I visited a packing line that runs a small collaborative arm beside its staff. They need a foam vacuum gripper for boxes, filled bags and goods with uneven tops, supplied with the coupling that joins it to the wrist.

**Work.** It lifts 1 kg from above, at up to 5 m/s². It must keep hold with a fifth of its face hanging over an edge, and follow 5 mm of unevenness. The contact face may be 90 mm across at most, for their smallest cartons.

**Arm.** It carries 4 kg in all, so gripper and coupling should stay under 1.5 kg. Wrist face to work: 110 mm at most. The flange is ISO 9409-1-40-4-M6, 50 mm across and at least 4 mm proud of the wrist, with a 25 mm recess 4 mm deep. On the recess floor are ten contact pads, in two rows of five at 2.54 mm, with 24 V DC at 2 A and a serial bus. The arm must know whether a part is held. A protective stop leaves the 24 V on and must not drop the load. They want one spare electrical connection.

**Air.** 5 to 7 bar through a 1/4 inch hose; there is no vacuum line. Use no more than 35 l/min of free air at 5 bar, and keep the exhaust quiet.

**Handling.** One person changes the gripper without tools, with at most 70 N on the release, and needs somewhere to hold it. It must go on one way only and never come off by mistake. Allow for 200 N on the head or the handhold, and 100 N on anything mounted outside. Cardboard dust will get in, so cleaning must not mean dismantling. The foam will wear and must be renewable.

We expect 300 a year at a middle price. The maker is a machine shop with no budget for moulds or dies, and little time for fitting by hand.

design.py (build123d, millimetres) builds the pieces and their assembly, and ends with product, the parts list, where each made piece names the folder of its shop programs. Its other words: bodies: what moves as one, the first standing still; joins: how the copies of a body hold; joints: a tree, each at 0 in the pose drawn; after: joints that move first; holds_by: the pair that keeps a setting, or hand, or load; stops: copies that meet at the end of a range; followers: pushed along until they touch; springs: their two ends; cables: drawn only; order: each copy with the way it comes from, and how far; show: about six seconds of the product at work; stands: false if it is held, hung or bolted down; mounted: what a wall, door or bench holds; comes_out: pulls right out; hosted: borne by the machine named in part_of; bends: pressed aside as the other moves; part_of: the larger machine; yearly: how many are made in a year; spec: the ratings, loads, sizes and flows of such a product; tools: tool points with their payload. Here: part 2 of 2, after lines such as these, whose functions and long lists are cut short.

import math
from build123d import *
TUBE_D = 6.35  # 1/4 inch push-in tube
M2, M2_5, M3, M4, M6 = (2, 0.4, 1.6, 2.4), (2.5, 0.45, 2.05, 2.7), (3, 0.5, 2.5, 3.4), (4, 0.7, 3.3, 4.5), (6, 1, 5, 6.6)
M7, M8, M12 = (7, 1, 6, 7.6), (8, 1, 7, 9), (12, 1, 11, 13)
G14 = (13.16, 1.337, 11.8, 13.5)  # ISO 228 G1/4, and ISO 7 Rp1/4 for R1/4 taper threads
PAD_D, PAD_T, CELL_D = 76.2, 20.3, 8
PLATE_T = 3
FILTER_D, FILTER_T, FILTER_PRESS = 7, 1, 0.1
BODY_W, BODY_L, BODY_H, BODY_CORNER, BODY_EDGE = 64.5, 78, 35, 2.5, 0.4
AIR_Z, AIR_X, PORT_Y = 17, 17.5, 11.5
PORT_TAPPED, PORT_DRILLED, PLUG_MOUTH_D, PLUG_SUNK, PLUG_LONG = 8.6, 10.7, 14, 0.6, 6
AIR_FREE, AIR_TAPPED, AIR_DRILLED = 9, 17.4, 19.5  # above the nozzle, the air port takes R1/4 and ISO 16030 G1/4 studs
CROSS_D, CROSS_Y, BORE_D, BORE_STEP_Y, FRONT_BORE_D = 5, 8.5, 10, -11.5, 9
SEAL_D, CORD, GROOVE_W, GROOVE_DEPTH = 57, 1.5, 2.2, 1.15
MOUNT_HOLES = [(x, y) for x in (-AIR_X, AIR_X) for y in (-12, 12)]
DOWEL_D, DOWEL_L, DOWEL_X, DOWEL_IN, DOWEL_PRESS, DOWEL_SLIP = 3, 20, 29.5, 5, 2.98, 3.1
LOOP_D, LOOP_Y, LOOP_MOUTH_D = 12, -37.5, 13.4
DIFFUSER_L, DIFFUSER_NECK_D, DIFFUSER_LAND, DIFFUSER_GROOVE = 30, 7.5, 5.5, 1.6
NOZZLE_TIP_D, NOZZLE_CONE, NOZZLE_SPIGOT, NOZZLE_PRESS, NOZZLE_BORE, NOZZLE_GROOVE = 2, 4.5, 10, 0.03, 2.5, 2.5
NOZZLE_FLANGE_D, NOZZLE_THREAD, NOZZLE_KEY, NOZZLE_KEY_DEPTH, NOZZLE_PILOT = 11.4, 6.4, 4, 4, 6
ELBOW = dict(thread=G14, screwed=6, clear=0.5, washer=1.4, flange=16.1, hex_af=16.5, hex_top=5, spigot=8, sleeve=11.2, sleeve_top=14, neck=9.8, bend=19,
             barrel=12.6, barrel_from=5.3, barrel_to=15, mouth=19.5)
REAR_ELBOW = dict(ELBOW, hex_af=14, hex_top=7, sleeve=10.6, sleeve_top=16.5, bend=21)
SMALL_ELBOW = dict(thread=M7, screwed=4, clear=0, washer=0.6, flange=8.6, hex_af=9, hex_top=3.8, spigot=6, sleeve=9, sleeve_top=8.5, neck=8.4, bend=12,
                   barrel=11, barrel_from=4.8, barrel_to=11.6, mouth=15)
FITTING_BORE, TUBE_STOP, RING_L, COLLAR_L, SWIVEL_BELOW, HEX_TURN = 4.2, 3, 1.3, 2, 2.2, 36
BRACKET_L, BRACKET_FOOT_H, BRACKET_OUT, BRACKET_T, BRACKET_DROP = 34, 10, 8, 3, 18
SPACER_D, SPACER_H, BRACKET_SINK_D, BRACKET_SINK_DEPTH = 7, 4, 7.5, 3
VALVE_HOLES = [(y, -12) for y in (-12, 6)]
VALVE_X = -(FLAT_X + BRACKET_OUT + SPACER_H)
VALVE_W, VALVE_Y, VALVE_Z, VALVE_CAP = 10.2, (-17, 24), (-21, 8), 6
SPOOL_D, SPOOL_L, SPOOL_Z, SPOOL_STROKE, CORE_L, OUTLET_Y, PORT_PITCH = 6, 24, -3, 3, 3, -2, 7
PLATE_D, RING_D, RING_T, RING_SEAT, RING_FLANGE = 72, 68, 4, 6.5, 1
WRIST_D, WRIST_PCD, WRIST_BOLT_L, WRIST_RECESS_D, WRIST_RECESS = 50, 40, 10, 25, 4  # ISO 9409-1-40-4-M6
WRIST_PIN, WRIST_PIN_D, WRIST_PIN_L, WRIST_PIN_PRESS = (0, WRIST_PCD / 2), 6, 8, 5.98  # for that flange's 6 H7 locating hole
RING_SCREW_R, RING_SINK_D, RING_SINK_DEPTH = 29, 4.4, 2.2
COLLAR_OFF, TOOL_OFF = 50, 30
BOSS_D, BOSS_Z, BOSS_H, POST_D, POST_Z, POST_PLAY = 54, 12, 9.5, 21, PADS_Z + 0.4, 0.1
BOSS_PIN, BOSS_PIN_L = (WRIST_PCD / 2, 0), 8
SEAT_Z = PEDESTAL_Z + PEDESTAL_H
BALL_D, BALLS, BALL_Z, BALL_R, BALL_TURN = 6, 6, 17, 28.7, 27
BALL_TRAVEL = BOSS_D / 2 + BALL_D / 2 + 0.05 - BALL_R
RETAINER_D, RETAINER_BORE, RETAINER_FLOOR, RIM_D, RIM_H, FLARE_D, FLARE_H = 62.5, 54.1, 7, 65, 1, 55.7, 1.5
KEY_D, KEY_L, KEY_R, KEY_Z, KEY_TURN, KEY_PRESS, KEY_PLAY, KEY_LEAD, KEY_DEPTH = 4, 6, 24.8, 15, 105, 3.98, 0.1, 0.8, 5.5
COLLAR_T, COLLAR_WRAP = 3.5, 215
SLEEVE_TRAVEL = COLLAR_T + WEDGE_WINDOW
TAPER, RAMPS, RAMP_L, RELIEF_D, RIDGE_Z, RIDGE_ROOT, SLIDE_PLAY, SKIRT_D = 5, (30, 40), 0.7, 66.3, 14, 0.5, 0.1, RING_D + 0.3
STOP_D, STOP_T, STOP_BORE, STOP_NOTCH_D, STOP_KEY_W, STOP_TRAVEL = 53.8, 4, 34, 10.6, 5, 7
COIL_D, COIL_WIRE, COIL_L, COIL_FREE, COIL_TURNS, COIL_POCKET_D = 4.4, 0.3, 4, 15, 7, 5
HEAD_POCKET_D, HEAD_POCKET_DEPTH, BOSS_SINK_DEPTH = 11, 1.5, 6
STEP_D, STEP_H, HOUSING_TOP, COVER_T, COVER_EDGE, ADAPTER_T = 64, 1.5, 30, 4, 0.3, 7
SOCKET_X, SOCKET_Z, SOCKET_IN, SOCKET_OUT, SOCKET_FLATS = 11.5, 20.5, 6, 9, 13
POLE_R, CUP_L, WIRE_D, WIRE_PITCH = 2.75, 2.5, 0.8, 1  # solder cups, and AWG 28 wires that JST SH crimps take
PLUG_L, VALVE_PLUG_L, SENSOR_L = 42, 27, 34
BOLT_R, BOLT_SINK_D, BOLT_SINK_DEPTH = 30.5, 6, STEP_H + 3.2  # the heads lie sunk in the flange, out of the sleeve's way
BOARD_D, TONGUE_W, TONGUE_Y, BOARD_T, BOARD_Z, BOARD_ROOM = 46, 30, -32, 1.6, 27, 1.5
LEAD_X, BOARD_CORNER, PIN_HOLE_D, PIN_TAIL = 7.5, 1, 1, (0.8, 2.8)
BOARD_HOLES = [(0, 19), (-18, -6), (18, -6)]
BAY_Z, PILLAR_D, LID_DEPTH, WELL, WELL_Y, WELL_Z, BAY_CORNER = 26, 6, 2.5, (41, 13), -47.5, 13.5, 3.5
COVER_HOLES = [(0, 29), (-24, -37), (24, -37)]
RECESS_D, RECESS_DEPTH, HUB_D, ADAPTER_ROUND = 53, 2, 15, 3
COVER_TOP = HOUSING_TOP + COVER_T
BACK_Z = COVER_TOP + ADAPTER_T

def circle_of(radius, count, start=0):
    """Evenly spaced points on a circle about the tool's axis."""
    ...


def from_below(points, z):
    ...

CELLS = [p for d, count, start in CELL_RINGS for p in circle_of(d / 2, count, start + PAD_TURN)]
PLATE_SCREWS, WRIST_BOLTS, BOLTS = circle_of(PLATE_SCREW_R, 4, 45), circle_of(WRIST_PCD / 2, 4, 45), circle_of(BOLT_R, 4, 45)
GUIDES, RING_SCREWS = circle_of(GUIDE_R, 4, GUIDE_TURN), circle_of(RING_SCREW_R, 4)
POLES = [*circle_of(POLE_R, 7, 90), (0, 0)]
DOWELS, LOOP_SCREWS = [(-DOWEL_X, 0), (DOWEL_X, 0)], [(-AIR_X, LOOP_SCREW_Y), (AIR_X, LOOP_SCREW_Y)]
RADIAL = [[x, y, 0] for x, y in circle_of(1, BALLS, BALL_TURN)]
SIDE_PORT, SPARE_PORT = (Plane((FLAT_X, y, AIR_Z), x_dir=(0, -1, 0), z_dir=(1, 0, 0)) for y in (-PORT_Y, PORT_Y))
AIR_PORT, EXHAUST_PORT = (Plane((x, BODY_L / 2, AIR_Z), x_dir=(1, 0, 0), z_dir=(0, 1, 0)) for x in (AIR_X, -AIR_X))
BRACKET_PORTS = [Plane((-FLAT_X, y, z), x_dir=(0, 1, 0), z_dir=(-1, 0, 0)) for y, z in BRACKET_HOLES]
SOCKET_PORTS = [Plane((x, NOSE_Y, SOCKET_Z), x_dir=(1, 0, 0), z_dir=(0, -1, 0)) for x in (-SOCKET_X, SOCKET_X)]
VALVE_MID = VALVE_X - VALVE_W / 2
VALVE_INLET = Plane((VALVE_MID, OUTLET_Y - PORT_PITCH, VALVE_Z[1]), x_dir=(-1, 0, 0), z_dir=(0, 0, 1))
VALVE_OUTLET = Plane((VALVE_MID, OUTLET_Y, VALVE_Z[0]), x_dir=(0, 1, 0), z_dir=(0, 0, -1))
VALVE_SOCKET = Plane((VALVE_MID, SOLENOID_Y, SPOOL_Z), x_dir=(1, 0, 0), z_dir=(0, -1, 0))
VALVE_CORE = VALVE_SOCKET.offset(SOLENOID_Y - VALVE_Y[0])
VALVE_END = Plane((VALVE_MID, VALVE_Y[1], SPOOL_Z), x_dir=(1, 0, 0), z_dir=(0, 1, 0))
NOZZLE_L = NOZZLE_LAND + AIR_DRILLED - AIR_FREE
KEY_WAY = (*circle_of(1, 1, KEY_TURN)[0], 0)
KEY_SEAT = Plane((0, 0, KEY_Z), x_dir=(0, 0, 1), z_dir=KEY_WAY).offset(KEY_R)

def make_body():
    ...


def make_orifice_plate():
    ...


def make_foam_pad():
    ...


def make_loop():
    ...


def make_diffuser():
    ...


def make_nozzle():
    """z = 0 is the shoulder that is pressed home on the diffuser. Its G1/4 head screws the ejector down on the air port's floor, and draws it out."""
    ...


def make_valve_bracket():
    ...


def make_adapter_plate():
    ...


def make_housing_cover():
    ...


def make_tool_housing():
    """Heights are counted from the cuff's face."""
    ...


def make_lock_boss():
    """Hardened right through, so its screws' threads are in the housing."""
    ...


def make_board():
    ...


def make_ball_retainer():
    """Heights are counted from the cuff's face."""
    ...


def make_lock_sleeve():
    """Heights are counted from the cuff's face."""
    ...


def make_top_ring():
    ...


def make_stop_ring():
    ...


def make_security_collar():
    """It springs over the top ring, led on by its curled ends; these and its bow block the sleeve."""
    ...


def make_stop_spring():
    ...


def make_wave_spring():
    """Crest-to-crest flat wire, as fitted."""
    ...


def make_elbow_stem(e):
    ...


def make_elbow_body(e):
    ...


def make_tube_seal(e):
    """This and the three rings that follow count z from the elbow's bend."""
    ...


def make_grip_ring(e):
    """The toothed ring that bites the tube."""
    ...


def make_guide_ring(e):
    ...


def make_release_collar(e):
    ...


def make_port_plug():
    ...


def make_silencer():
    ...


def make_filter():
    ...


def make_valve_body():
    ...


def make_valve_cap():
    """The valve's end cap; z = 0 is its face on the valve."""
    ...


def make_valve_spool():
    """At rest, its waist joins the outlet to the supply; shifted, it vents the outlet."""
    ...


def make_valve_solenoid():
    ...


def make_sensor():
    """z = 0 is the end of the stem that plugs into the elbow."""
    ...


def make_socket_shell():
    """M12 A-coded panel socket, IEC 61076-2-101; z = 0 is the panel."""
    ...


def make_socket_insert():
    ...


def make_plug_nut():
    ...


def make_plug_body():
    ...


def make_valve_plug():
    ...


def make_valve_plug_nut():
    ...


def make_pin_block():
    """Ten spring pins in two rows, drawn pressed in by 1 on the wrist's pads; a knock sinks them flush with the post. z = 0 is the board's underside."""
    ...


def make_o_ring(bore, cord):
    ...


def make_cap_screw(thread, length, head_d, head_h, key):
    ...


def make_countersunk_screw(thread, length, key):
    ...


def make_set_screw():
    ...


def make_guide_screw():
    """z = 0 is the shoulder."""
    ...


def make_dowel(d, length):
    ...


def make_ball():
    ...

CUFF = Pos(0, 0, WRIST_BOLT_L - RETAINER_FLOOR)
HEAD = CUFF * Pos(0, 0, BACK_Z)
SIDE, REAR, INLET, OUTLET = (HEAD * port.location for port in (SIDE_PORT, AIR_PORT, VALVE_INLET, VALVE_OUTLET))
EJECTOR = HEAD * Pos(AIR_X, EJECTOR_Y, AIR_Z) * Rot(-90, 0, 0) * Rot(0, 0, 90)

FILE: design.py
SIDE_BEND, REAR_BEND, INLET_BEND, OUTLET_BEND = (place * Pos(0, 0, e["bend"]) * Rot(0, 90, 0)
                                                 for place, e in ((SIDE, ELBOW), (REAR, REAR_ELBOW), (INLET, SMALL_ELBOW), (OUTLET, SMALL_ELBOW)))
SENSOR = SIDE_BEND * Pos(0, 0, TUBE_STOP)
PLUG = CUFF * SOCKET_PORTS[0].location

if __name__ == "__main__":
    guide_ring, release_collar = make_guide_ring(ELBOW), make_release_collar(ELBOW)
    tube_seal, grip_ring, swivel_ring = make_tube_seal(ELBOW), make_grip_ring(ELBOW), make_o_ring(ELBOW["spigot"] - 1.8, 1)
    small_stem, small_elbow = make_elbow_stem(SMALL_ELBOW), make_elbow_body(SMALL_ELBOW)
    small_ring, small_collar = make_guide_ring(SMALL_ELBOW), make_release_collar(SMALL_ELBOW)
    m3_sunk, m4_sunk, set_screw, dowel = make_countersunk_screw(M3, 8, 2), make_countersunk_screw(M4, 12, 2.5), make_set_screw(), make_dowel(DOWEL_D, DOWEL_L)
    m3_cap, m4_cap, m6_cap = make_cap_screw(M3, 12, 5.5, 3, 2.5), make_cap_screw(M4, 12, 7, 4, 3), make_cap_screw(M6, WRIST_BOLT_L, 10, 6, 5)
    m2_cap, board_screw, valve_screw = make_cap_screw(M2, 5, 3.8, 2, 1.5), make_cap_screw(M2_5, 5, 4.5, 2.5, 2), make_cap_screw(M3, 16, 5.5, 3, 2.5)
    ball, guide_screw, stop_spring, cell_filter = make_ball(), make_guide_screw(), make_stop_spring(), make_filter()
    socket_shell, socket_insert, boss_screw = make_socket_shell(), make_socket_insert(), make_cap_screw(M3, 8, 5.5, 3, 2.5)
    assembly = Compound(children=[
        HEAD * make_body(),  # Body-1
        HEAD * Pos(0, 0, BODY_H) * make_orifice_plate(),  # Orifice plate-1
        HEAD * Pos(0, 0, BODY_H + PLATE_T) * make_foam_pad(),  # Foam pad-1
        HEAD * Pos(0, LOOP_Y, AIR_Z) * make_loop(),  # Loop-1
        *[HEAD * Pos(x, y, BODY_H + PLATE_T) * m3_sunk for x, y in PLATE_SCREWS],  # Plate screw
        HEAD * Pos(0, 0, BODY_H - GROOVE_DEPTH / 2) * make_o_ring(SEAL_D, CORD),  # Plate O-ring-1
        *[HEAD * Pos(x, y, BODY_H + PLATE_T - FILTER_T) * cell_filter for x, y in CELLS],  # Filter
        *[HEAD * place * set_screw for place in from_below(LOOP_SCREWS, AIR_Z - LOOP_D / 2 - 8)],  # Loop screw
        EJECTOR * make_diffuser(),  # Diffuser-1
        EJECTOR * Pos(0, 0, DIFFUSER_L) * make_nozzle(),  # Nozzle-1
        EJECTOR * Pos(0, 0, DIFFUSER_GROOVE + GROOVE_W / 2) * make_o_ring(FRONT_BORE_D - 2.5, CORD),  # Diffuser O-ring-1
        EJECTOR * Pos(0, 0, DIFFUSER_L + NOZZLE_GROOVE + GROOVE_W / 2) * make_o_ring(BORE_D - 2.5, CORD),  # Nozzle O-ring-1
        HEAD * EXHAUST_PORT.offset(-PLUG_SUNK).location * make_silencer(),  # Silencer-1
        HEAD * SPARE_PORT.offset(-PLUG_SUNK).location * make_port_plug(),  # Port plug-1
        SIDE * Rot(0, 0, HEX_TURN) * make_elbow_stem(ELBOW),  # Side elbow stem-1
        SIDE * make_elbow_body(ELBOW),  # Side elbow-1
        REAR * make_elbow_stem(REAR_ELBOW),  # Rear elbow stem-1
        REAR * make_elbow_body(REAR_ELBOW),  # Rear elbow-1
        *[place * Pos(0, 0, e["sleeve_top"] - SWIVEL_BELOW) * swivel_ring for place, e in ((SIDE, ELBOW), (REAR, REAR_ELBOW))],  # Swivel ring
        *[place * tube_seal for place in (SIDE_BEND, REAR_BEND)],  # Tube seal
        *[place * grip_ring for place in (SIDE_BEND, REAR_BEND)],  # Grip ring
        *[place * guide_ring for place in (SIDE_BEND, REAR_BEND)],  # Guide ring
        *[place * release_collar for place in (SIDE_BEND, REAR_BEND)],  # Release collar
        SENSOR * make_sensor(),  # Vacuum sensor-1
        HEAD * make_valve_bracket(),  # Valve bracket-1
        *[HEAD * port.offset(BRACKET_OUT - BRACKET_SINK_DEPTH).location * m4_cap for port in BRACKET_PORTS],  # Bracket screw
        HEAD * make_valve_body(),  # Valve body-1
        HEAD * make_valve_solenoid(),  # Valve solenoid-1
        HEAD * VALVE_END.location * make_valve_cap(),  # Valve cap-1
        HEAD * Pos(VALVE_MID, VALVE_Y[0] + CORE_L, SPOOL_Z) * Rot(-90, 0, 0) * make_valve_spool(),  # Valve spool-1
        *[HEAD * Pos(VALVE_X - VALVE_W, y, z) * Rot(0, -90, 0) * valve_screw for y, z in VALVE_HOLES],  # Valve screw
        *[place * small_stem for place in (INLET, OUTLET)],  # Valve elbow stem
        *[place * small_elbow for place in (INLET, OUTLET)],  # Valve elbow body
        *[place * small_ring for place in (INLET_BEND, OUTLET_BEND)],  # Valve elbow ring
        *[place * small_collar for place in (INLET_BEND, OUTLET_BEND)],  # Valve elbow collar
        HEAD * VALVE_SOCKET.location * make_valve_plug(),  # Valve plug-1
        HEAD * VALVE_SOCKET.location * make_valve_plug_nut(),  # Valve plug nut-1
        CUFF * Pos(0, 0, COVER_TOP) * make_adapter_plate(),  # Adapter plate-1
        *[CUFF * place * m4_sunk for place in from_below(MOUNT_HOLES, COVER_TOP + RECESS_DEPTH)],  # Adapter screw
        *[CUFF * Pos(x, y, BACK_Z + DOWEL_IN - DOWEL_L) * dowel for x, y in DOWELS],  # Dowel
        CUFF * Pos(0, 0, HOUSING_TOP) * make_housing_cover(),  # Housing cover-1
        *[CUFF * Pos(x, y, COVER_TOP) * m3_sunk for x, y in COVER_HOLES],  # Cover screw
        CUFF * make_tool_housing(),  # Tool housing-1
        *[CUFF * place * m3_cap for place in from_below(BOLTS, SEAT_Z + BOLT_SINK_DEPTH)],  # Housing bolt
        CUFF * Pos(0, 0, BOSS_Z) * make_lock_boss(),  # Lock boss-1
        *[CUFF * place * boss_screw for place in from_below(WRIST_BOLTS, BOSS_Z + BOSS_SINK_DEPTH)],  # Boss screw
        CUFF * Pos(*BOSS_PIN, BAY_Z - BOSS_PIN_L) * make_dowel(DOWEL_D, BOSS_PIN_L),  # Boss pin-1
        CUFF * Pos(0, 0, BOARD_Z) * make_board(),  # Board-1
        CUFF * Pos(0, 0, BOARD_Z) * make_pin_block(),  # Pin block-1
        *[CUFF * Pos(x, y, BOARD_Z + BOARD_T) * board_screw for x, y in BOARD_HOLES],  # Board screw
        *[CUFF * port.location * socket_shell for port in SOCKET_PORTS],  # Socket shell
        *[CUFF * port.location * socket_insert for port in SOCKET_PORTS],  # Socket insert
        PLUG * make_plug_nut(),  # Plug nut-1
        PLUG * make_plug_body(),  # Plug body-1
        CUFF * make_ball_retainer(),  # Ball retainer-1
        *[CUFF * Pos(x, y, BALL_Z) * ball for x, y in circle_of(BALL_R, BALLS, BALL_TURN)],  # Ball
        CUFF * make_lock_sleeve(),  # Lock sleeve-1
        CUFF * Pos(0, 0, RING_SEAT) * make_wave_spring(),  # Wave spring-1
        CUFF * make_top_ring(),  # Top ring-1
        *[CUFF * place * m2_cap for place in from_below(RING_SCREWS, RING_SINK_DEPTH)],  # Ring screw
        CUFF * Pos(0, 0, BOSS_Z - STOP_T) * make_stop_ring(),  # Stop ring-1
        *[CUFF * Pos(x, y, RETAINER_FLOOR) * stop_spring for x, y in GUIDES],  # Stop spring
        *[CUFF * Pos(x, y, RETAINER_FLOOR) * guide_screw for x, y in GUIDES],  # Guide screw
        CUFF * KEY_SEAT.location * make_dowel(KEY_D, KEY_L),  # Clocking pin-1
        CUFF * Pos(*WRIST_PIN, RETAINER_FLOOR - WRIST_PIN_L) * make_dowel(WRIST_PIN_D, WRIST_PIN_L),  # Wrist pin-1
        *[CUFF * Pos(x, y, RETAINER_FLOOR) * m6_cap for x, y in WRIST_BOLTS],  # Wrist bolt
        CUFF * Pos(0, 0, RING_FLANGE + COLLAR_T / 2) * make_security_collar(),  # Security collar-1
    ])


def copies(name, count):
    return [f"{name}-{k + 1}" for k in range(count)]


def made(folder, material, finish, **more):
    return {"folder": folder, "material": material, "finish": finish, **more}


def unit(name, material, finish, grams, *threads, **more):
    return {"bought": name, "material": material, "finish": finish, "grams": grams, "threads": list(threads), **more}


def thread(male, size, start, end):
    start, end = (p if isinstance(p, (list, tuple)) else (0, 0, p) for p in (start, end))
    return {"male": male, "d": size[0], "pitch": size[1], "from": list(start), "to": list(end)}


def point(place, z=0.0):
    return [round(v, 3) for v in (place * Pos(0, 0, z)).position]


def thread_at(male, size, port, length):
    return thread(male, size, point(port.location), point(port.location, length))


def cuff(x, y, z):
    return point(CUFF * Pos(x, y, z))


def head(x, y, z):
    return point(HEAD * Pos(x, y, z))


def way(place, sign=1):
    return [round(sign * v, 4) for v in place.z_axis.direction]


def put(names, direction, travel, **more):
    return {"put": [names] if isinstance(names, str) else names, "from": list(direction), "travel": travel, **more}


def move(joints, seconds):
    return {"move": joints, "seconds": seconds}


def balls_at(travel):
    return {f"ball {k + 1}": travel for k in range(BALLS)}


def elbow_parts(name, k):
    return [f"{name}-1", *(f"{part}-{k}" for part in ("Tube seal", "Grip ring", "Guide ring", "Release collar"))]


ALUMINIUM, STAINLESS, HARDENED = "aluminium 6061-T6", "stainless steel 303", "stainless steel 420"
BLACK, NICKEL = "black anodised", "nickel"
PUSH_IN, VALVE_ELBOW = "push-in swivel elbow R1/4 with thread sealant, for 1/4 inch tube", "push-in elbow M7 with sealing ring, for 1/4 inch tube"
VALVE, SOCKET, M12_PLUG = "3/2 solenoid valve, normally open, 24 V 1 W, 8 bar, M7 ports, M8 plug", "M12 panel socket, 8 poles, solder cups", "M12 cable plug, 8 poles"
M8_PLUG = "M8 cable plug, 3 poles, moulded on its lead"
ARM_SIDE = ["Ball retainer-1", "Top ring-1", "Clocking pin-1", "Wrist pin-1", "Wave spring-1", *copies("Ring screw", 4), *copies("Guide screw", 4),
            *copies("Stop spring", 4), *copies("Wrist bolt", 4)]
VALVE_ELBOWS = [[f"Valve elbow {part}-{k}" for part in ("stem", "body", "ring", "collar")] for k in (1, 2)]
FILTERS = copies("Filter", len(CELLS))
TOOL = ["Body-1", "Orifice plate-1", "Foam pad-1", "Loop-1", *copies("Plate screw", 4), "Plate O-ring-1", *FILTERS, *copies("Loop screw", 2),
        "Diffuser-1", "Nozzle-1", "Diffuser O-ring-1", "Nozzle O-ring-1",
        "Silencer-1", "Port plug-1", "Side elbow stem-1", "Rear elbow stem-1", *copies("Swivel ring", 2), "Valve bracket-1",
        *copies("Bracket screw", 2), "Valve body-1", "Valve solenoid-1", "Valve cap-1",
        *copies("Valve screw", 2), *VALVE_ELBOWS[0], *VALVE_ELBOWS[1], "Valve plug-1", "Valve plug nut-1", "Adapter plate-1",
        *copies("Adapter screw", 4), *copies("Dowel", 2), "Housing cover-1", *copies("Cover screw", 3),
        "Tool housing-1", *copies("Housing bolt", 4), "Lock boss-1", "Boss pin-1", *copies("Boss screw", 4), "Board-1", "Pin block-1",
        *copies("Board screw", 3), *copies("Socket shell", 2), *copies("Socket insert", 2), "Plug nut-1", "Plug body-1"]
UNLOCKED = {"collar": COLLAR_OFF, "sleeve": SLEEVE_TRAVEL}
TOP, BELOW, RIGHT, LEFT, FRONT, BEHIND = (0, 0, 1), (0, 0, -1), (1, 0, 0), (-1, 0, 0), (0, -1, 0), (0, 1, 0)

product = {
    "name": "ClickSmart foam vacuum gripper",
    "yearly": 300,
    "part_of": "Sawyer robot arm",
    "stands": False,
    "mounted": copies("Wrist bolt", 4),
    "pieces": {
        "Body": made("body", ALUMINIUM, BLACK, threads=[thread_at(False, G14, AIR_PORT, -AIR_TAPPED)]),
        "Orifice plate": made("orifice_plate", ALUMINIUM, "aluminium"),
        "Foam pad": made("foam_pad", "foam", "black foam"),
        "Loop": made("loop", "stainless steel 304", "black paint"),
        "Diffuser": made("diffuser", "brass C360", "brass"),
        "Nozzle": made("nozzle", "brass C360", "brass", threads=[thread(True, G14, NOZZLE_L, NOZZLE_L - NOZZLE_THREAD)]),
        "Valve bracket": made("valve_bracket", ALUMINIUM, "aluminium"),
        "Adapter plate": made("adapter_plate", ALUMINIUM, BLACK),
        "Housing cover": made("housing_cover", ALUMINIUM, BLACK),
        "Tool housing": made("tool_housing", ALUMINIUM, BLACK),
        "Lock boss": made("lock_boss", HARDENED, "stainless steel"),
        "Board": made("board", "FR4", "green"),
        "Ball retainer": made("ball_retainer", STAINLESS, "stainless steel"),
        "Lock sleeve": made("lock_sleeve", HARDENED, "blackened steel"),
        "Top ring": made("top_ring", ALUMINIUM, BLACK),
        "Stop ring": made("stop_ring", "acetal (POM)", "white plastic"),
        "Stop spring": made("stop_spring", "stainless steel 304", "stainless steel"),
        "Security collar": made("security_collar", "stainless spring steel 301", "blackened steel", flexible=True),
        # All screws are set with removable thread locker
        "Plate screw": {"bought": "ISO10642 M3x8"},
        "Cover screw": {"bought": "ISO10642 M3x8"},
        "Boss screw": {"bought": "ISO4762 M3x8"},
        "Adapter screw": {"bought": "ISO10642 M4x12"},
        "Loop screw": {"bought": "ISO4026 M4x8"},
        "Bracket screw": {"bought": "ISO4762 M4x12"},
        "Valve screw": {"bought": "ISO4762 M3x16"},
        "Housing bolt": {"bought": "ISO4762 M3x12"},
        "Board screw": {"bought": "ISO4762 M2.5x5"},
        "Ring screw": {"bought": "ISO4762 M2x5"},
        "Wrist bolt": {"bought": "ISO4762 M6x10", "hosted": True},
        "Dowel": {"bought": "ISO2338 3x20"},
        "Clocking pin": {"bought": "ISO2338 4x6"},
        "Wrist pin": {"bought": "ISO2338 6x8"},
        "Boss pin": {"bought": "ISO2338 3x8"},
        # The balls, their holes, the dimples and the sleeve's bore run in NLGI 2 PTFE grease; the O-rings go in with silicone grease
        "Ball": {"bought": "BALL 6"},
        "Plate O-ring": {"bought": "ORING 57x1.5"},
        "Diffuser O-ring": {"bought": "ORING 6.5x1.5"},
        "Nozzle O-ring": {"bought": "ORING 7.5x1.5"},
        "Guide screw": unit("shoulder screw 3 x 12, M2", STAINLESS, "stainless steel", 1, thread(True, M2, 0, -2.8)),
        "Wave spring": unit("crest-to-crest wave spring 67 x 63, free length 13, 5 N/mm", "stainless spring steel 301", "stainless steel", 4.3, flexible=True),
        "Filter": unit("stainless mesh filter disc 7 x 1, 200 um", "stainless steel 304", "stainless steel", 0.15),
        "Silencer": unit("flush sintered silencer R1/4, with sealant", "brass C360", "brass", 4, thread(True, G14, 0, -PLUG_LONG)),
        "Port plug": unit("hexagon socket pipe plug R1/4, with sealant", "brass C360", NICKEL, 6, thread(True, G14, 0, -PLUG_LONG)),
        "Side elbow stem": unit(PUSH_IN, "brass C360", NICKEL, 18, thread(True, G14, ELBOW["clear"], -ELBOW["screwed"])),
        "Rear elbow stem": unit(PUSH_IN, "brass C360", NICKEL, 18, thread(True, G14, ELBOW["clear"], -ELBOW["screwed"])),
        "Side elbow": unit(PUSH_IN, "PBT-GF30", "black plastic", 2.3),
        "Rear elbow": unit(PUSH_IN, "PBT-GF30", "black plastic", 2.1),
        "Swivel ring": unit(PUSH_IN, "rubber NBR", "black rubber", 0.1),
        "Tube seal": unit(PUSH_IN, "rubber NBR", "black rubber", 0.1),
        "Grip ring": unit(PUSH_IN, "stainless spring steel 301", "stainless steel", 0.1, flexible=True),
        "Guide ring": unit(PUSH_IN, "brass C360", NICKEL, 2.2),
        "Release collar": unit(PUSH_IN, "acetal (POM)", "black plastic", 0.4),
        "Vacuum sensor": unit("analogue vacuum sensor 0 to -101 kPa, 24 V 15 mA, 1 to 5 V, 1/4 inch stem", "PBT-GF30", "black plastic", 5),
        "Valve body": unit(VALVE, ALUMINIUM, "aluminium", 30, thread_at(False, M7, VALVE_INLET, -6), thread_at(False, M7, VALVE_OUTLET, -6),
                           thread_at(False, M7, VALVE_CORE, -CORE_L)),
        "Valve solenoid": unit(VALVE, "PA6-GF30", "#2e3033 plastic", 22, thread_at(True, M8, VALVE_SOCKET, 6), thread_at(True, M7, VALVE_CORE, -CORE_L)),
        "Valve cap": unit(VALVE, "PA6-GF30", "#2e3033 plastic", 2.5),
        "Valve spool": unit(VALVE, ALUMINIUM, "aluminium", 1.6),
        "Valve elbow stem": unit(VALVE_ELBOW, "brass C360", NICKEL, 3.5, thread(True, M7, 0, -SMALL_ELBOW["screwed"])),
        "Valve elbow body": unit(VALVE_ELBOW, "PBT-GF30", "black plastic", 1),
        "Valve elbow ring": unit(VALVE_ELBOW, "brass C360", NICKEL, 0.6),
        "Valve elbow collar": unit(VALVE_ELBOW, "acetal (POM)", "#1e9be0 plastic", 0.2),
        "Valve plug": unit(M8_PLUG, "PVC", "black plastic", 3),
        "Valve plug nut": unit(M8_PLUG, "brass C360", NICKEL, 1.3, thread(False, M8, 2, 6)),
        "Socket shell": unit(SOCKET, "brass C360", NICKEL, 7, thread(True, M12, 0, -SOCKET_IN), thread(False, M12, SOCKET_OUT, 1.5)),
        "Socket insert": unit(SOCKET, "PA6", "black plastic", 2),
        "Plug nut": unit(M12_PLUG, "brass C360", NICKEL, 10, thread(True, M12, 3, 9)),
        "Plug body": unit(M12_PLUG, "PA6", "black plastic", 10),
        "Pin block": unit("spring-pin connector 2 x 5, pitch 2.54, stroke 1.5, 2 A a pin", "PBT-GF30", "black plastic", 3.2),
    },
    "bodies": {
        "arm side": ARM_SIDE,
        "collar": ["Security collar-1"],
        "sleeve": ["Lock sleeve-1"],
        **{f"ball {k + 1}": [f"Ball-{k + 1}"] for k in range(BALLS)},
        "stop ring": ["Stop ring-1"],
        "tool": TOOL,
        "spool": ["Valve spool-1"],
        "side elbow": [*elbow_parts("Side elbow", 1), "Vacuum sensor-1"],
        "rear elbow": elbow_parts("Rear elbow", 2),
    },
    "joins": [
        ["Foam pad-1", "Orifice plate-1", "glue"],  # an adhesive film: the pad is peeled off to renew it or to reach the plate's screws
        ["Vacuum sensor-1", "Grip ring-1", "press"],  # the ring's teeth bite the stem until the release collar is pushed
        ["Loop-1", "Body-1", "glue"], *[[name, "Orifice plate-1", "press"] for name in FILTERS], ["Nozzle-1", "Diffuser-1", "press"],
        *[[name, "Body-1", "press"] for name in copies("Dowel", 2)], ["Boss pin-1", "Tool housing-1", "press"],
        ["Clocking pin-1", "Ball retainer-1", "press"], ["Wrist pin-1", "Ball retainer-1", "press"],
        ["Valve cap-1", "Valve body-1", "press"],
        ["Pin block-1", "Board-1", "solder"], ["Guide ring-1", "Side elbow-1", "press"], ["Guide ring-2", "Rear elbow-1", "press"],
        *[[f"Valve elbow ring-{k}", f"Valve elbow body-{k}", "press"] for k in (1, 2)], *[[f"Socket insert-{k}", f"Socket shell-{k}", "press"] for k in (1, 2)],
    ],
    "joints": [
        {"name": "collar", "type": "slide", "on": "arm side", "moves": "collar", "at": cuff(0, 0, RING_FLANGE), "axis": [0, 1, 0],
         "range": [0, COLLAR_OFF], "comes_out": True, "holds_by": ["Security collar-1", "Top ring-1"]},
        {"name": "sleeve", "type": "slide", "on": "arm side", "moves": "sleeve", "at": cuff(0, 0, BALL_Z), "axis": [0, 0, -1],
         "range": [0, SLEEVE_TRAVEL], "after": {"collar": COLLAR_OFF}},
        *[{"name": f"ball {k + 1}", "type": "slide", "on": "arm side", "moves": f"ball {k + 1}", "at": cuff(BALL_R * x, BALL_R * y, BALL_Z),
           "axis": [x, y, 0], "range": [0, BALL_TRAVEL], "after": UNLOCKED} for k, (x, y, _) in enumerate(RADIAL)],
        {"name": "stop ring", "type": "slide", "on": "arm side", "moves": "stop ring", "at": cuff(0, 0, BOSS_Z), "axis": [0, 0, 1], "range": [0, STOP_TRAVEL]},
        {"name": "tool", "type": "slide", "on": "arm side", "moves": "tool", "at": cuff(0, 0, SEAT_Z), "axis": [0, 0, 1], "range": [0, TOOL_OFF],
         "comes_out": True, "holds_by": ["Ball-1", "Lock boss-1"], "after": {**UNLOCKED, **balls_at(BALL_TRAVEL)}},
        # The tool has no driven axis. Inside the bought valve, pilot air shifts the spool and a spring returns it
        {"name": "valve", "type": "slide", "on": "tool", "moves": "spool", "at": head(VALVE_MID, OUTLET_Y, SPOOL_Z), "axis": [0, 1, 0],
         "range": [0, SPOOL_STROKE], "holds_by": "load"},
        {"name": "side elbow", "type": "hinge", "on": "tool", "moves": "side elbow", "at": point(SIDE), "axis": way(SIDE),
         "holds_by": ["Swivel ring-1", "Side elbow-1"]},
        {"name": "rear elbow", "type": "hinge", "on": "tool", "moves": "rear elbow", "at": point(REAR), "axis": way(REAR),
         "holds_by": ["Swivel ring-2", "Rear elbow-1"]},
    ],
    "stops": [{"joint": "sleeve", "at": SLEEVE_TRAVEL, "between": ["Lock sleeve-1", "Top ring-1"]},
              {"joint": "stop ring", "at": STOP_TRAVEL, "between": ["Stop ring-1", "Guide screw-1"]}],
    "followers": [{"joint": "stop ring", "between": ["Stop ring-1", "Lock boss-1"], "toward": 1}],
    "bends": [["Security collar-1", "Top ring-1"]],
    "springs": [{"copy": "Wave spring-1", "from": ["arm side", cuff(0, 0, RING_SEAT)], "to": ["sleeve", cuff(0, 0, RIDGE_Z)]},
                *[{"copy": f"Stop spring-{k + 1}", "from": ["arm side", cuff(x, y, RETAINER_FLOOR)],
                   "to": ["stop ring", cuff(x, y, RETAINER_FLOOR + COIL_L)]} for k, (x, y) in enumerate(GUIDES)]],
    "tools": [{"on": "Foam pad-1", "at": head(0, 0, BODY_H + PLATE_T + PAD_T), "payload_kg": 1}],

    # Air: 5 to 7 bar from the user's hose into the valve's blue elbow, by the white tube to the rear elbow and the nozzle; 0.46 Nl/s at 5 bar.
    #   Vacuum: cells, their filters, orifices, chamber, diffuser. Exhaust: diffuser, loop, silencer. By calculation, all fifteen cells hold 60 N
    #   at -80 kPa, eleven 31 N at -56 kPa, and ten 25 N. With the pad in free air the sensor reads about -15 kPa; a deeper reading there tells
    #   the arm that the filters are dirty, and air blown into the spare port clears them.
    # Lock: greased, the wave spring (28 N locked, 53 N pulled back) draws the tool home with 26 N, against 16 N of weight and stop springs,
    #   and wedges it with 65 N.
    # 24 V, 2 A from the wrist's own contact pads, by the pin block and the board's 0.5 A fuse to both sockets.
    # 5 V, 100 mA from the board's 65 V step-down converter, behind a suppressor that clamps at 45 V, for its processor, memory and RS-485.
    # Valve, 24 V 42 mA: low-side switch Q1 with flyback diode, left socket, 4 mm lead.
    # Sensor, 24 V 15 mA, 1 to 5 V: the processor's analogue input, left socket, 3 mm lead.
    # The right socket is spare. The valve is open without current, so that the load stays held in a stop or if the 24 V fails; current lets it go.
    "cables": [
        {"d": TUBE_D, "finish": "white plastic", "through": [
            ["tool", point(OUTLET_BEND, SMALL_ELBOW["mouth"]), BEHIND], ["tool", head(VALVE_MID, 34, -32), (0, 1, 0.1)], ["tool", head(-24, 61, -28), RIGHT],
            ["rear elbow", head(58, 61, -4), TOP], ["rear elbow", point(REAR_BEND, ELBOW["mouth"]), LEFT]]},
        {"d": 4, "finish": "light grey rubber", "through": [
            ["tool", point(HEAD * VALVE_SOCKET.location, VALVE_PLUG_L), FRONT], ["tool", head(-37, -84, 1), (1, 0, 0.3)],
            ["tool", head(6, -72, 14), (0.9, 0.4, 0.2)], ["tool", head(38, -38, 10), (0.3, 0.95, -0.25)], ["tool", head(41, -2, 3), BEHIND],
            ["tool", head(42, 11, -10), BELOW], ["tool", head(43, -2, -23), FRONT], ["tool", head(40, -62, -15), (-0.25, -0.95, 0.1)],
            ["tool", head(19, -103, -17), (-0.6, -0.8, -0.1)], ["tool", head(1, -112, -20), LEFT], ["tool", point(PLUG * Pos(0, -2, 0), PLUG_L), BEHIND]]},
        # The sensor's lead runs with the valve's along the port side; its bight there is the slack for the elbow's whole turn
        {"d": 3, "finish": "light grey rubber", "through": [
            ["side elbow", point(SENSOR * Pos(0, 5, 0), SENSOR_L - 5), BELOW], ["tool", head(47, 3, -10), (-0.7, 0.2, 0.7)],
            ["tool", head(38.5, -7, -1), FRONT], ["tool", head(40, -62, -10), (-0.25, -0.95, 0)],
            ["tool", head(19, -103, -13), (-0.6, -0.8, -0.1)], ["tool", head(1, -112, -16), LEFT], ["tool", point(PLUG * Pos(0, 2, 0), PLUG_L), BEHIND]]},
        {"d": 8.5, "finish": "black rubber", "through": [
            ["tool", head(13, -108, -16), (-0.85, -0.55, -0.15)], ["tool", head(1, -112, -18), LEFT], ["tool", point(PLUG, PLUG_L), BEHIND]]},
        *[{"d": WIRE_D, "finish": "black rubber", "through": [
            ["tool", cuff(side * LEAD_X + (k - 3.5) * WIRE_PITCH, TONGUE_Y, BOARD_Z + BOARD_T + 1.4), FRONT],
            ["tool", point(CUFF * port.location * Pos(x, y), -SOCKET_IN - CUP_L), (0, -1, -0.6)]]}
          for side, port in zip((-1, 1), SOCKET_PORTS) for k, (x, y) in enumerate(sorted(POLES))],
    ],
    "order": [
        {"group": "ejector", "steps": [{"put": ["Diffuser-1"]}, put("Nozzle-1", BEHIND, 12), put("Nozzle O-ring-1", FRONT, 45),
                                       put("Diffuser O-ring-1", FRONT, 6)]},
        {"group": "tool plate", "steps": [
            {"put": ["Tool housing-1"]}, put("Boss pin-1", BELOW, 8), put("Lock boss-1", BELOW, 26), put(copies("Boss screw", 4), BELOW, 15),
            put(["Socket shell-1", "Socket insert-1"], FRONT, 12), put(["Socket shell-2", "Socket insert-2"], FRONT, 12),
            {"group": "board", "steps": [{"put": ["Board-1"]}, put("Pin block-1", BELOW, 5)]}, put("@board", TOP, 34), put(copies("Board screw", 3), TOP, 10),
            put("Housing cover-1", TOP, 10), put(copies("Cover screw", 3), TOP, 10)]},
        {"group": "gripper", "steps": [
            {"put": ["Body-1"]}, put("@ejector", BEHIND, 62),
            put(["Rear elbow stem-1", "Swivel ring-2", *elbow_parts("Rear elbow", 2)], BEHIND, 10), put("Silencer-1", BEHIND, 10),
            put("Port plug-1", RIGHT, 12), put(["Side elbow stem-1", "Swivel ring-1", *elbow_parts("Side elbow", 1)], RIGHT, 14),
            put("Loop-1", FRONT, 22), put(copies("Loop screw", 2), BELOW, 14),
            {"group": "plate", "steps": [{"put": ["Orifice plate-1"]}, put(FILTERS, TOP, 5)]},
            put("Plate O-ring-1", TOP, 5), put("@plate", TOP, 10), put(copies("Plate screw", 4), TOP, 10),
            put("Foam pad-1", TOP, 10),
            put(copies("Dowel", 2), BELOW, 8), put("Adapter plate-1", BELOW, 18), put(copies("Adapter screw", 4), BELOW, 16),
            put("@tool plate", BELOW, 12), put(copies("Housing bolt", 4), BELOW, 32),
            put("Valve bracket-1", LEFT, 10), put(copies("Bracket screw", 2), LEFT, 18),
            {"group": "valve", "steps": [{"put": ["Valve body-1", "Valve solenoid-1", "Valve cap-1", "Valve spool-1"]}, put(VALVE_ELBOWS[0], TOP, 8),
                                         put(VALVE_ELBOWS[1], BELOW, 8)]},
            put("@valve", LEFT, 10), put(copies("Valve screw", 2), LEFT, 18),
            put("Vacuum sensor-1", FRONT, 20), put(["Valve plug-1", "Valve plug nut-1"], FRONT, 10), put(["Plug nut-1", "Plug body-1"], FRONT, 10)]},
        {"put": ["Ball retainer-1"]}, put("Clocking pin-1", KEY_WAY, 10), put("Wrist pin-1", BELOW, 6), put(copies("Stop spring", 4), TOP, 18),
        put("Stop ring-1", TOP, 18), put(copies("Guide screw", 4), TOP, 22),
        *[put(f"Ball-{k + 1}", out, 9) for k, out in enumerate(RADIAL)],
        put("Lock sleeve-1", BELOW, 20), put("Wave spring-1", BELOW, 10), put("Top ring-1", BELOW, 6), put(copies("Ring screw", 4), BELOW, 9),
        put(copies("Wrist bolt", 4), TOP, 26),
        put("@gripper", TOP, 26, aside={"Lock sleeve-1": [0, 0, -SLEEVE_TRAVEL],
                                        **{f"Ball-{k + 1}": [BALL_TRAVEL * v for v in out] for k, out in enumerate(RADIAL)}}),
        put("Security collar-1", BEHIND, COLLAR_OFF),
    ],
    "show": [
        move({"collar": COLLAR_OFF}, 0.6), move({"sleeve": SLEEVE_TRAVEL}, 0.5), move(balls_at(BALL_TRAVEL), 0.2), move({"tool": TOOL_OFF}, 0.8),
        move({"tool": 0}, 0.8), move(balls_at(0), 0.2), move({"sleeve": 0}, 0.3), move({"collar": 0}, 0.6),
        move({"side elbow": 90, "rear elbow": 90}, 0.9), move({"valve": SPOOL_STROKE}, 0.4), move({"valve": 0, "side elbow": 0, "rear elbow": 0}, 0.9),
    ],
    "spec": {
        "grams": 1200,
        "volts": 24, "watts": 2,
        "mates": [["Ball retainer-1", "PCD 40"], ["Body-1", "G1/4"]],
        "loads": [{"on": "Orifice plate-1", "newtons": 60, "way": TOP}, {"on": "Loop-1", "newtons": 200, "way": TOP},
                  {"on": "Valve body-1", "newtons": 100, "way": RIGHT}, {"on": "Body-1", "newtons": 200, "way": RIGHT}],
        "flows": [
            {"of": "air", "bar": 7, "in": point(INLET_BEND, TUBE_STOP + 1), "out": point(OUTLET_BEND, TUBE_STOP + 1), "open": {"valve": 0},
             "shut": {"valve": SPOOL_STROKE}, "bore": 1.5},
            {"of": "air", "bar": 7, "in": point(REAR_BEND, TUBE_STOP + 1), "out": point(HEAD * EXHAUST_PORT.location), "bore": 0.6},
            {"of": "air", "bar": 0.8, "in": head(*CELLS[0], BODY_H + PLATE_T + 2), "out": point(SIDE_BEND, TUBE_STOP + 1), "bore": 0.3},
        ],
    },
}
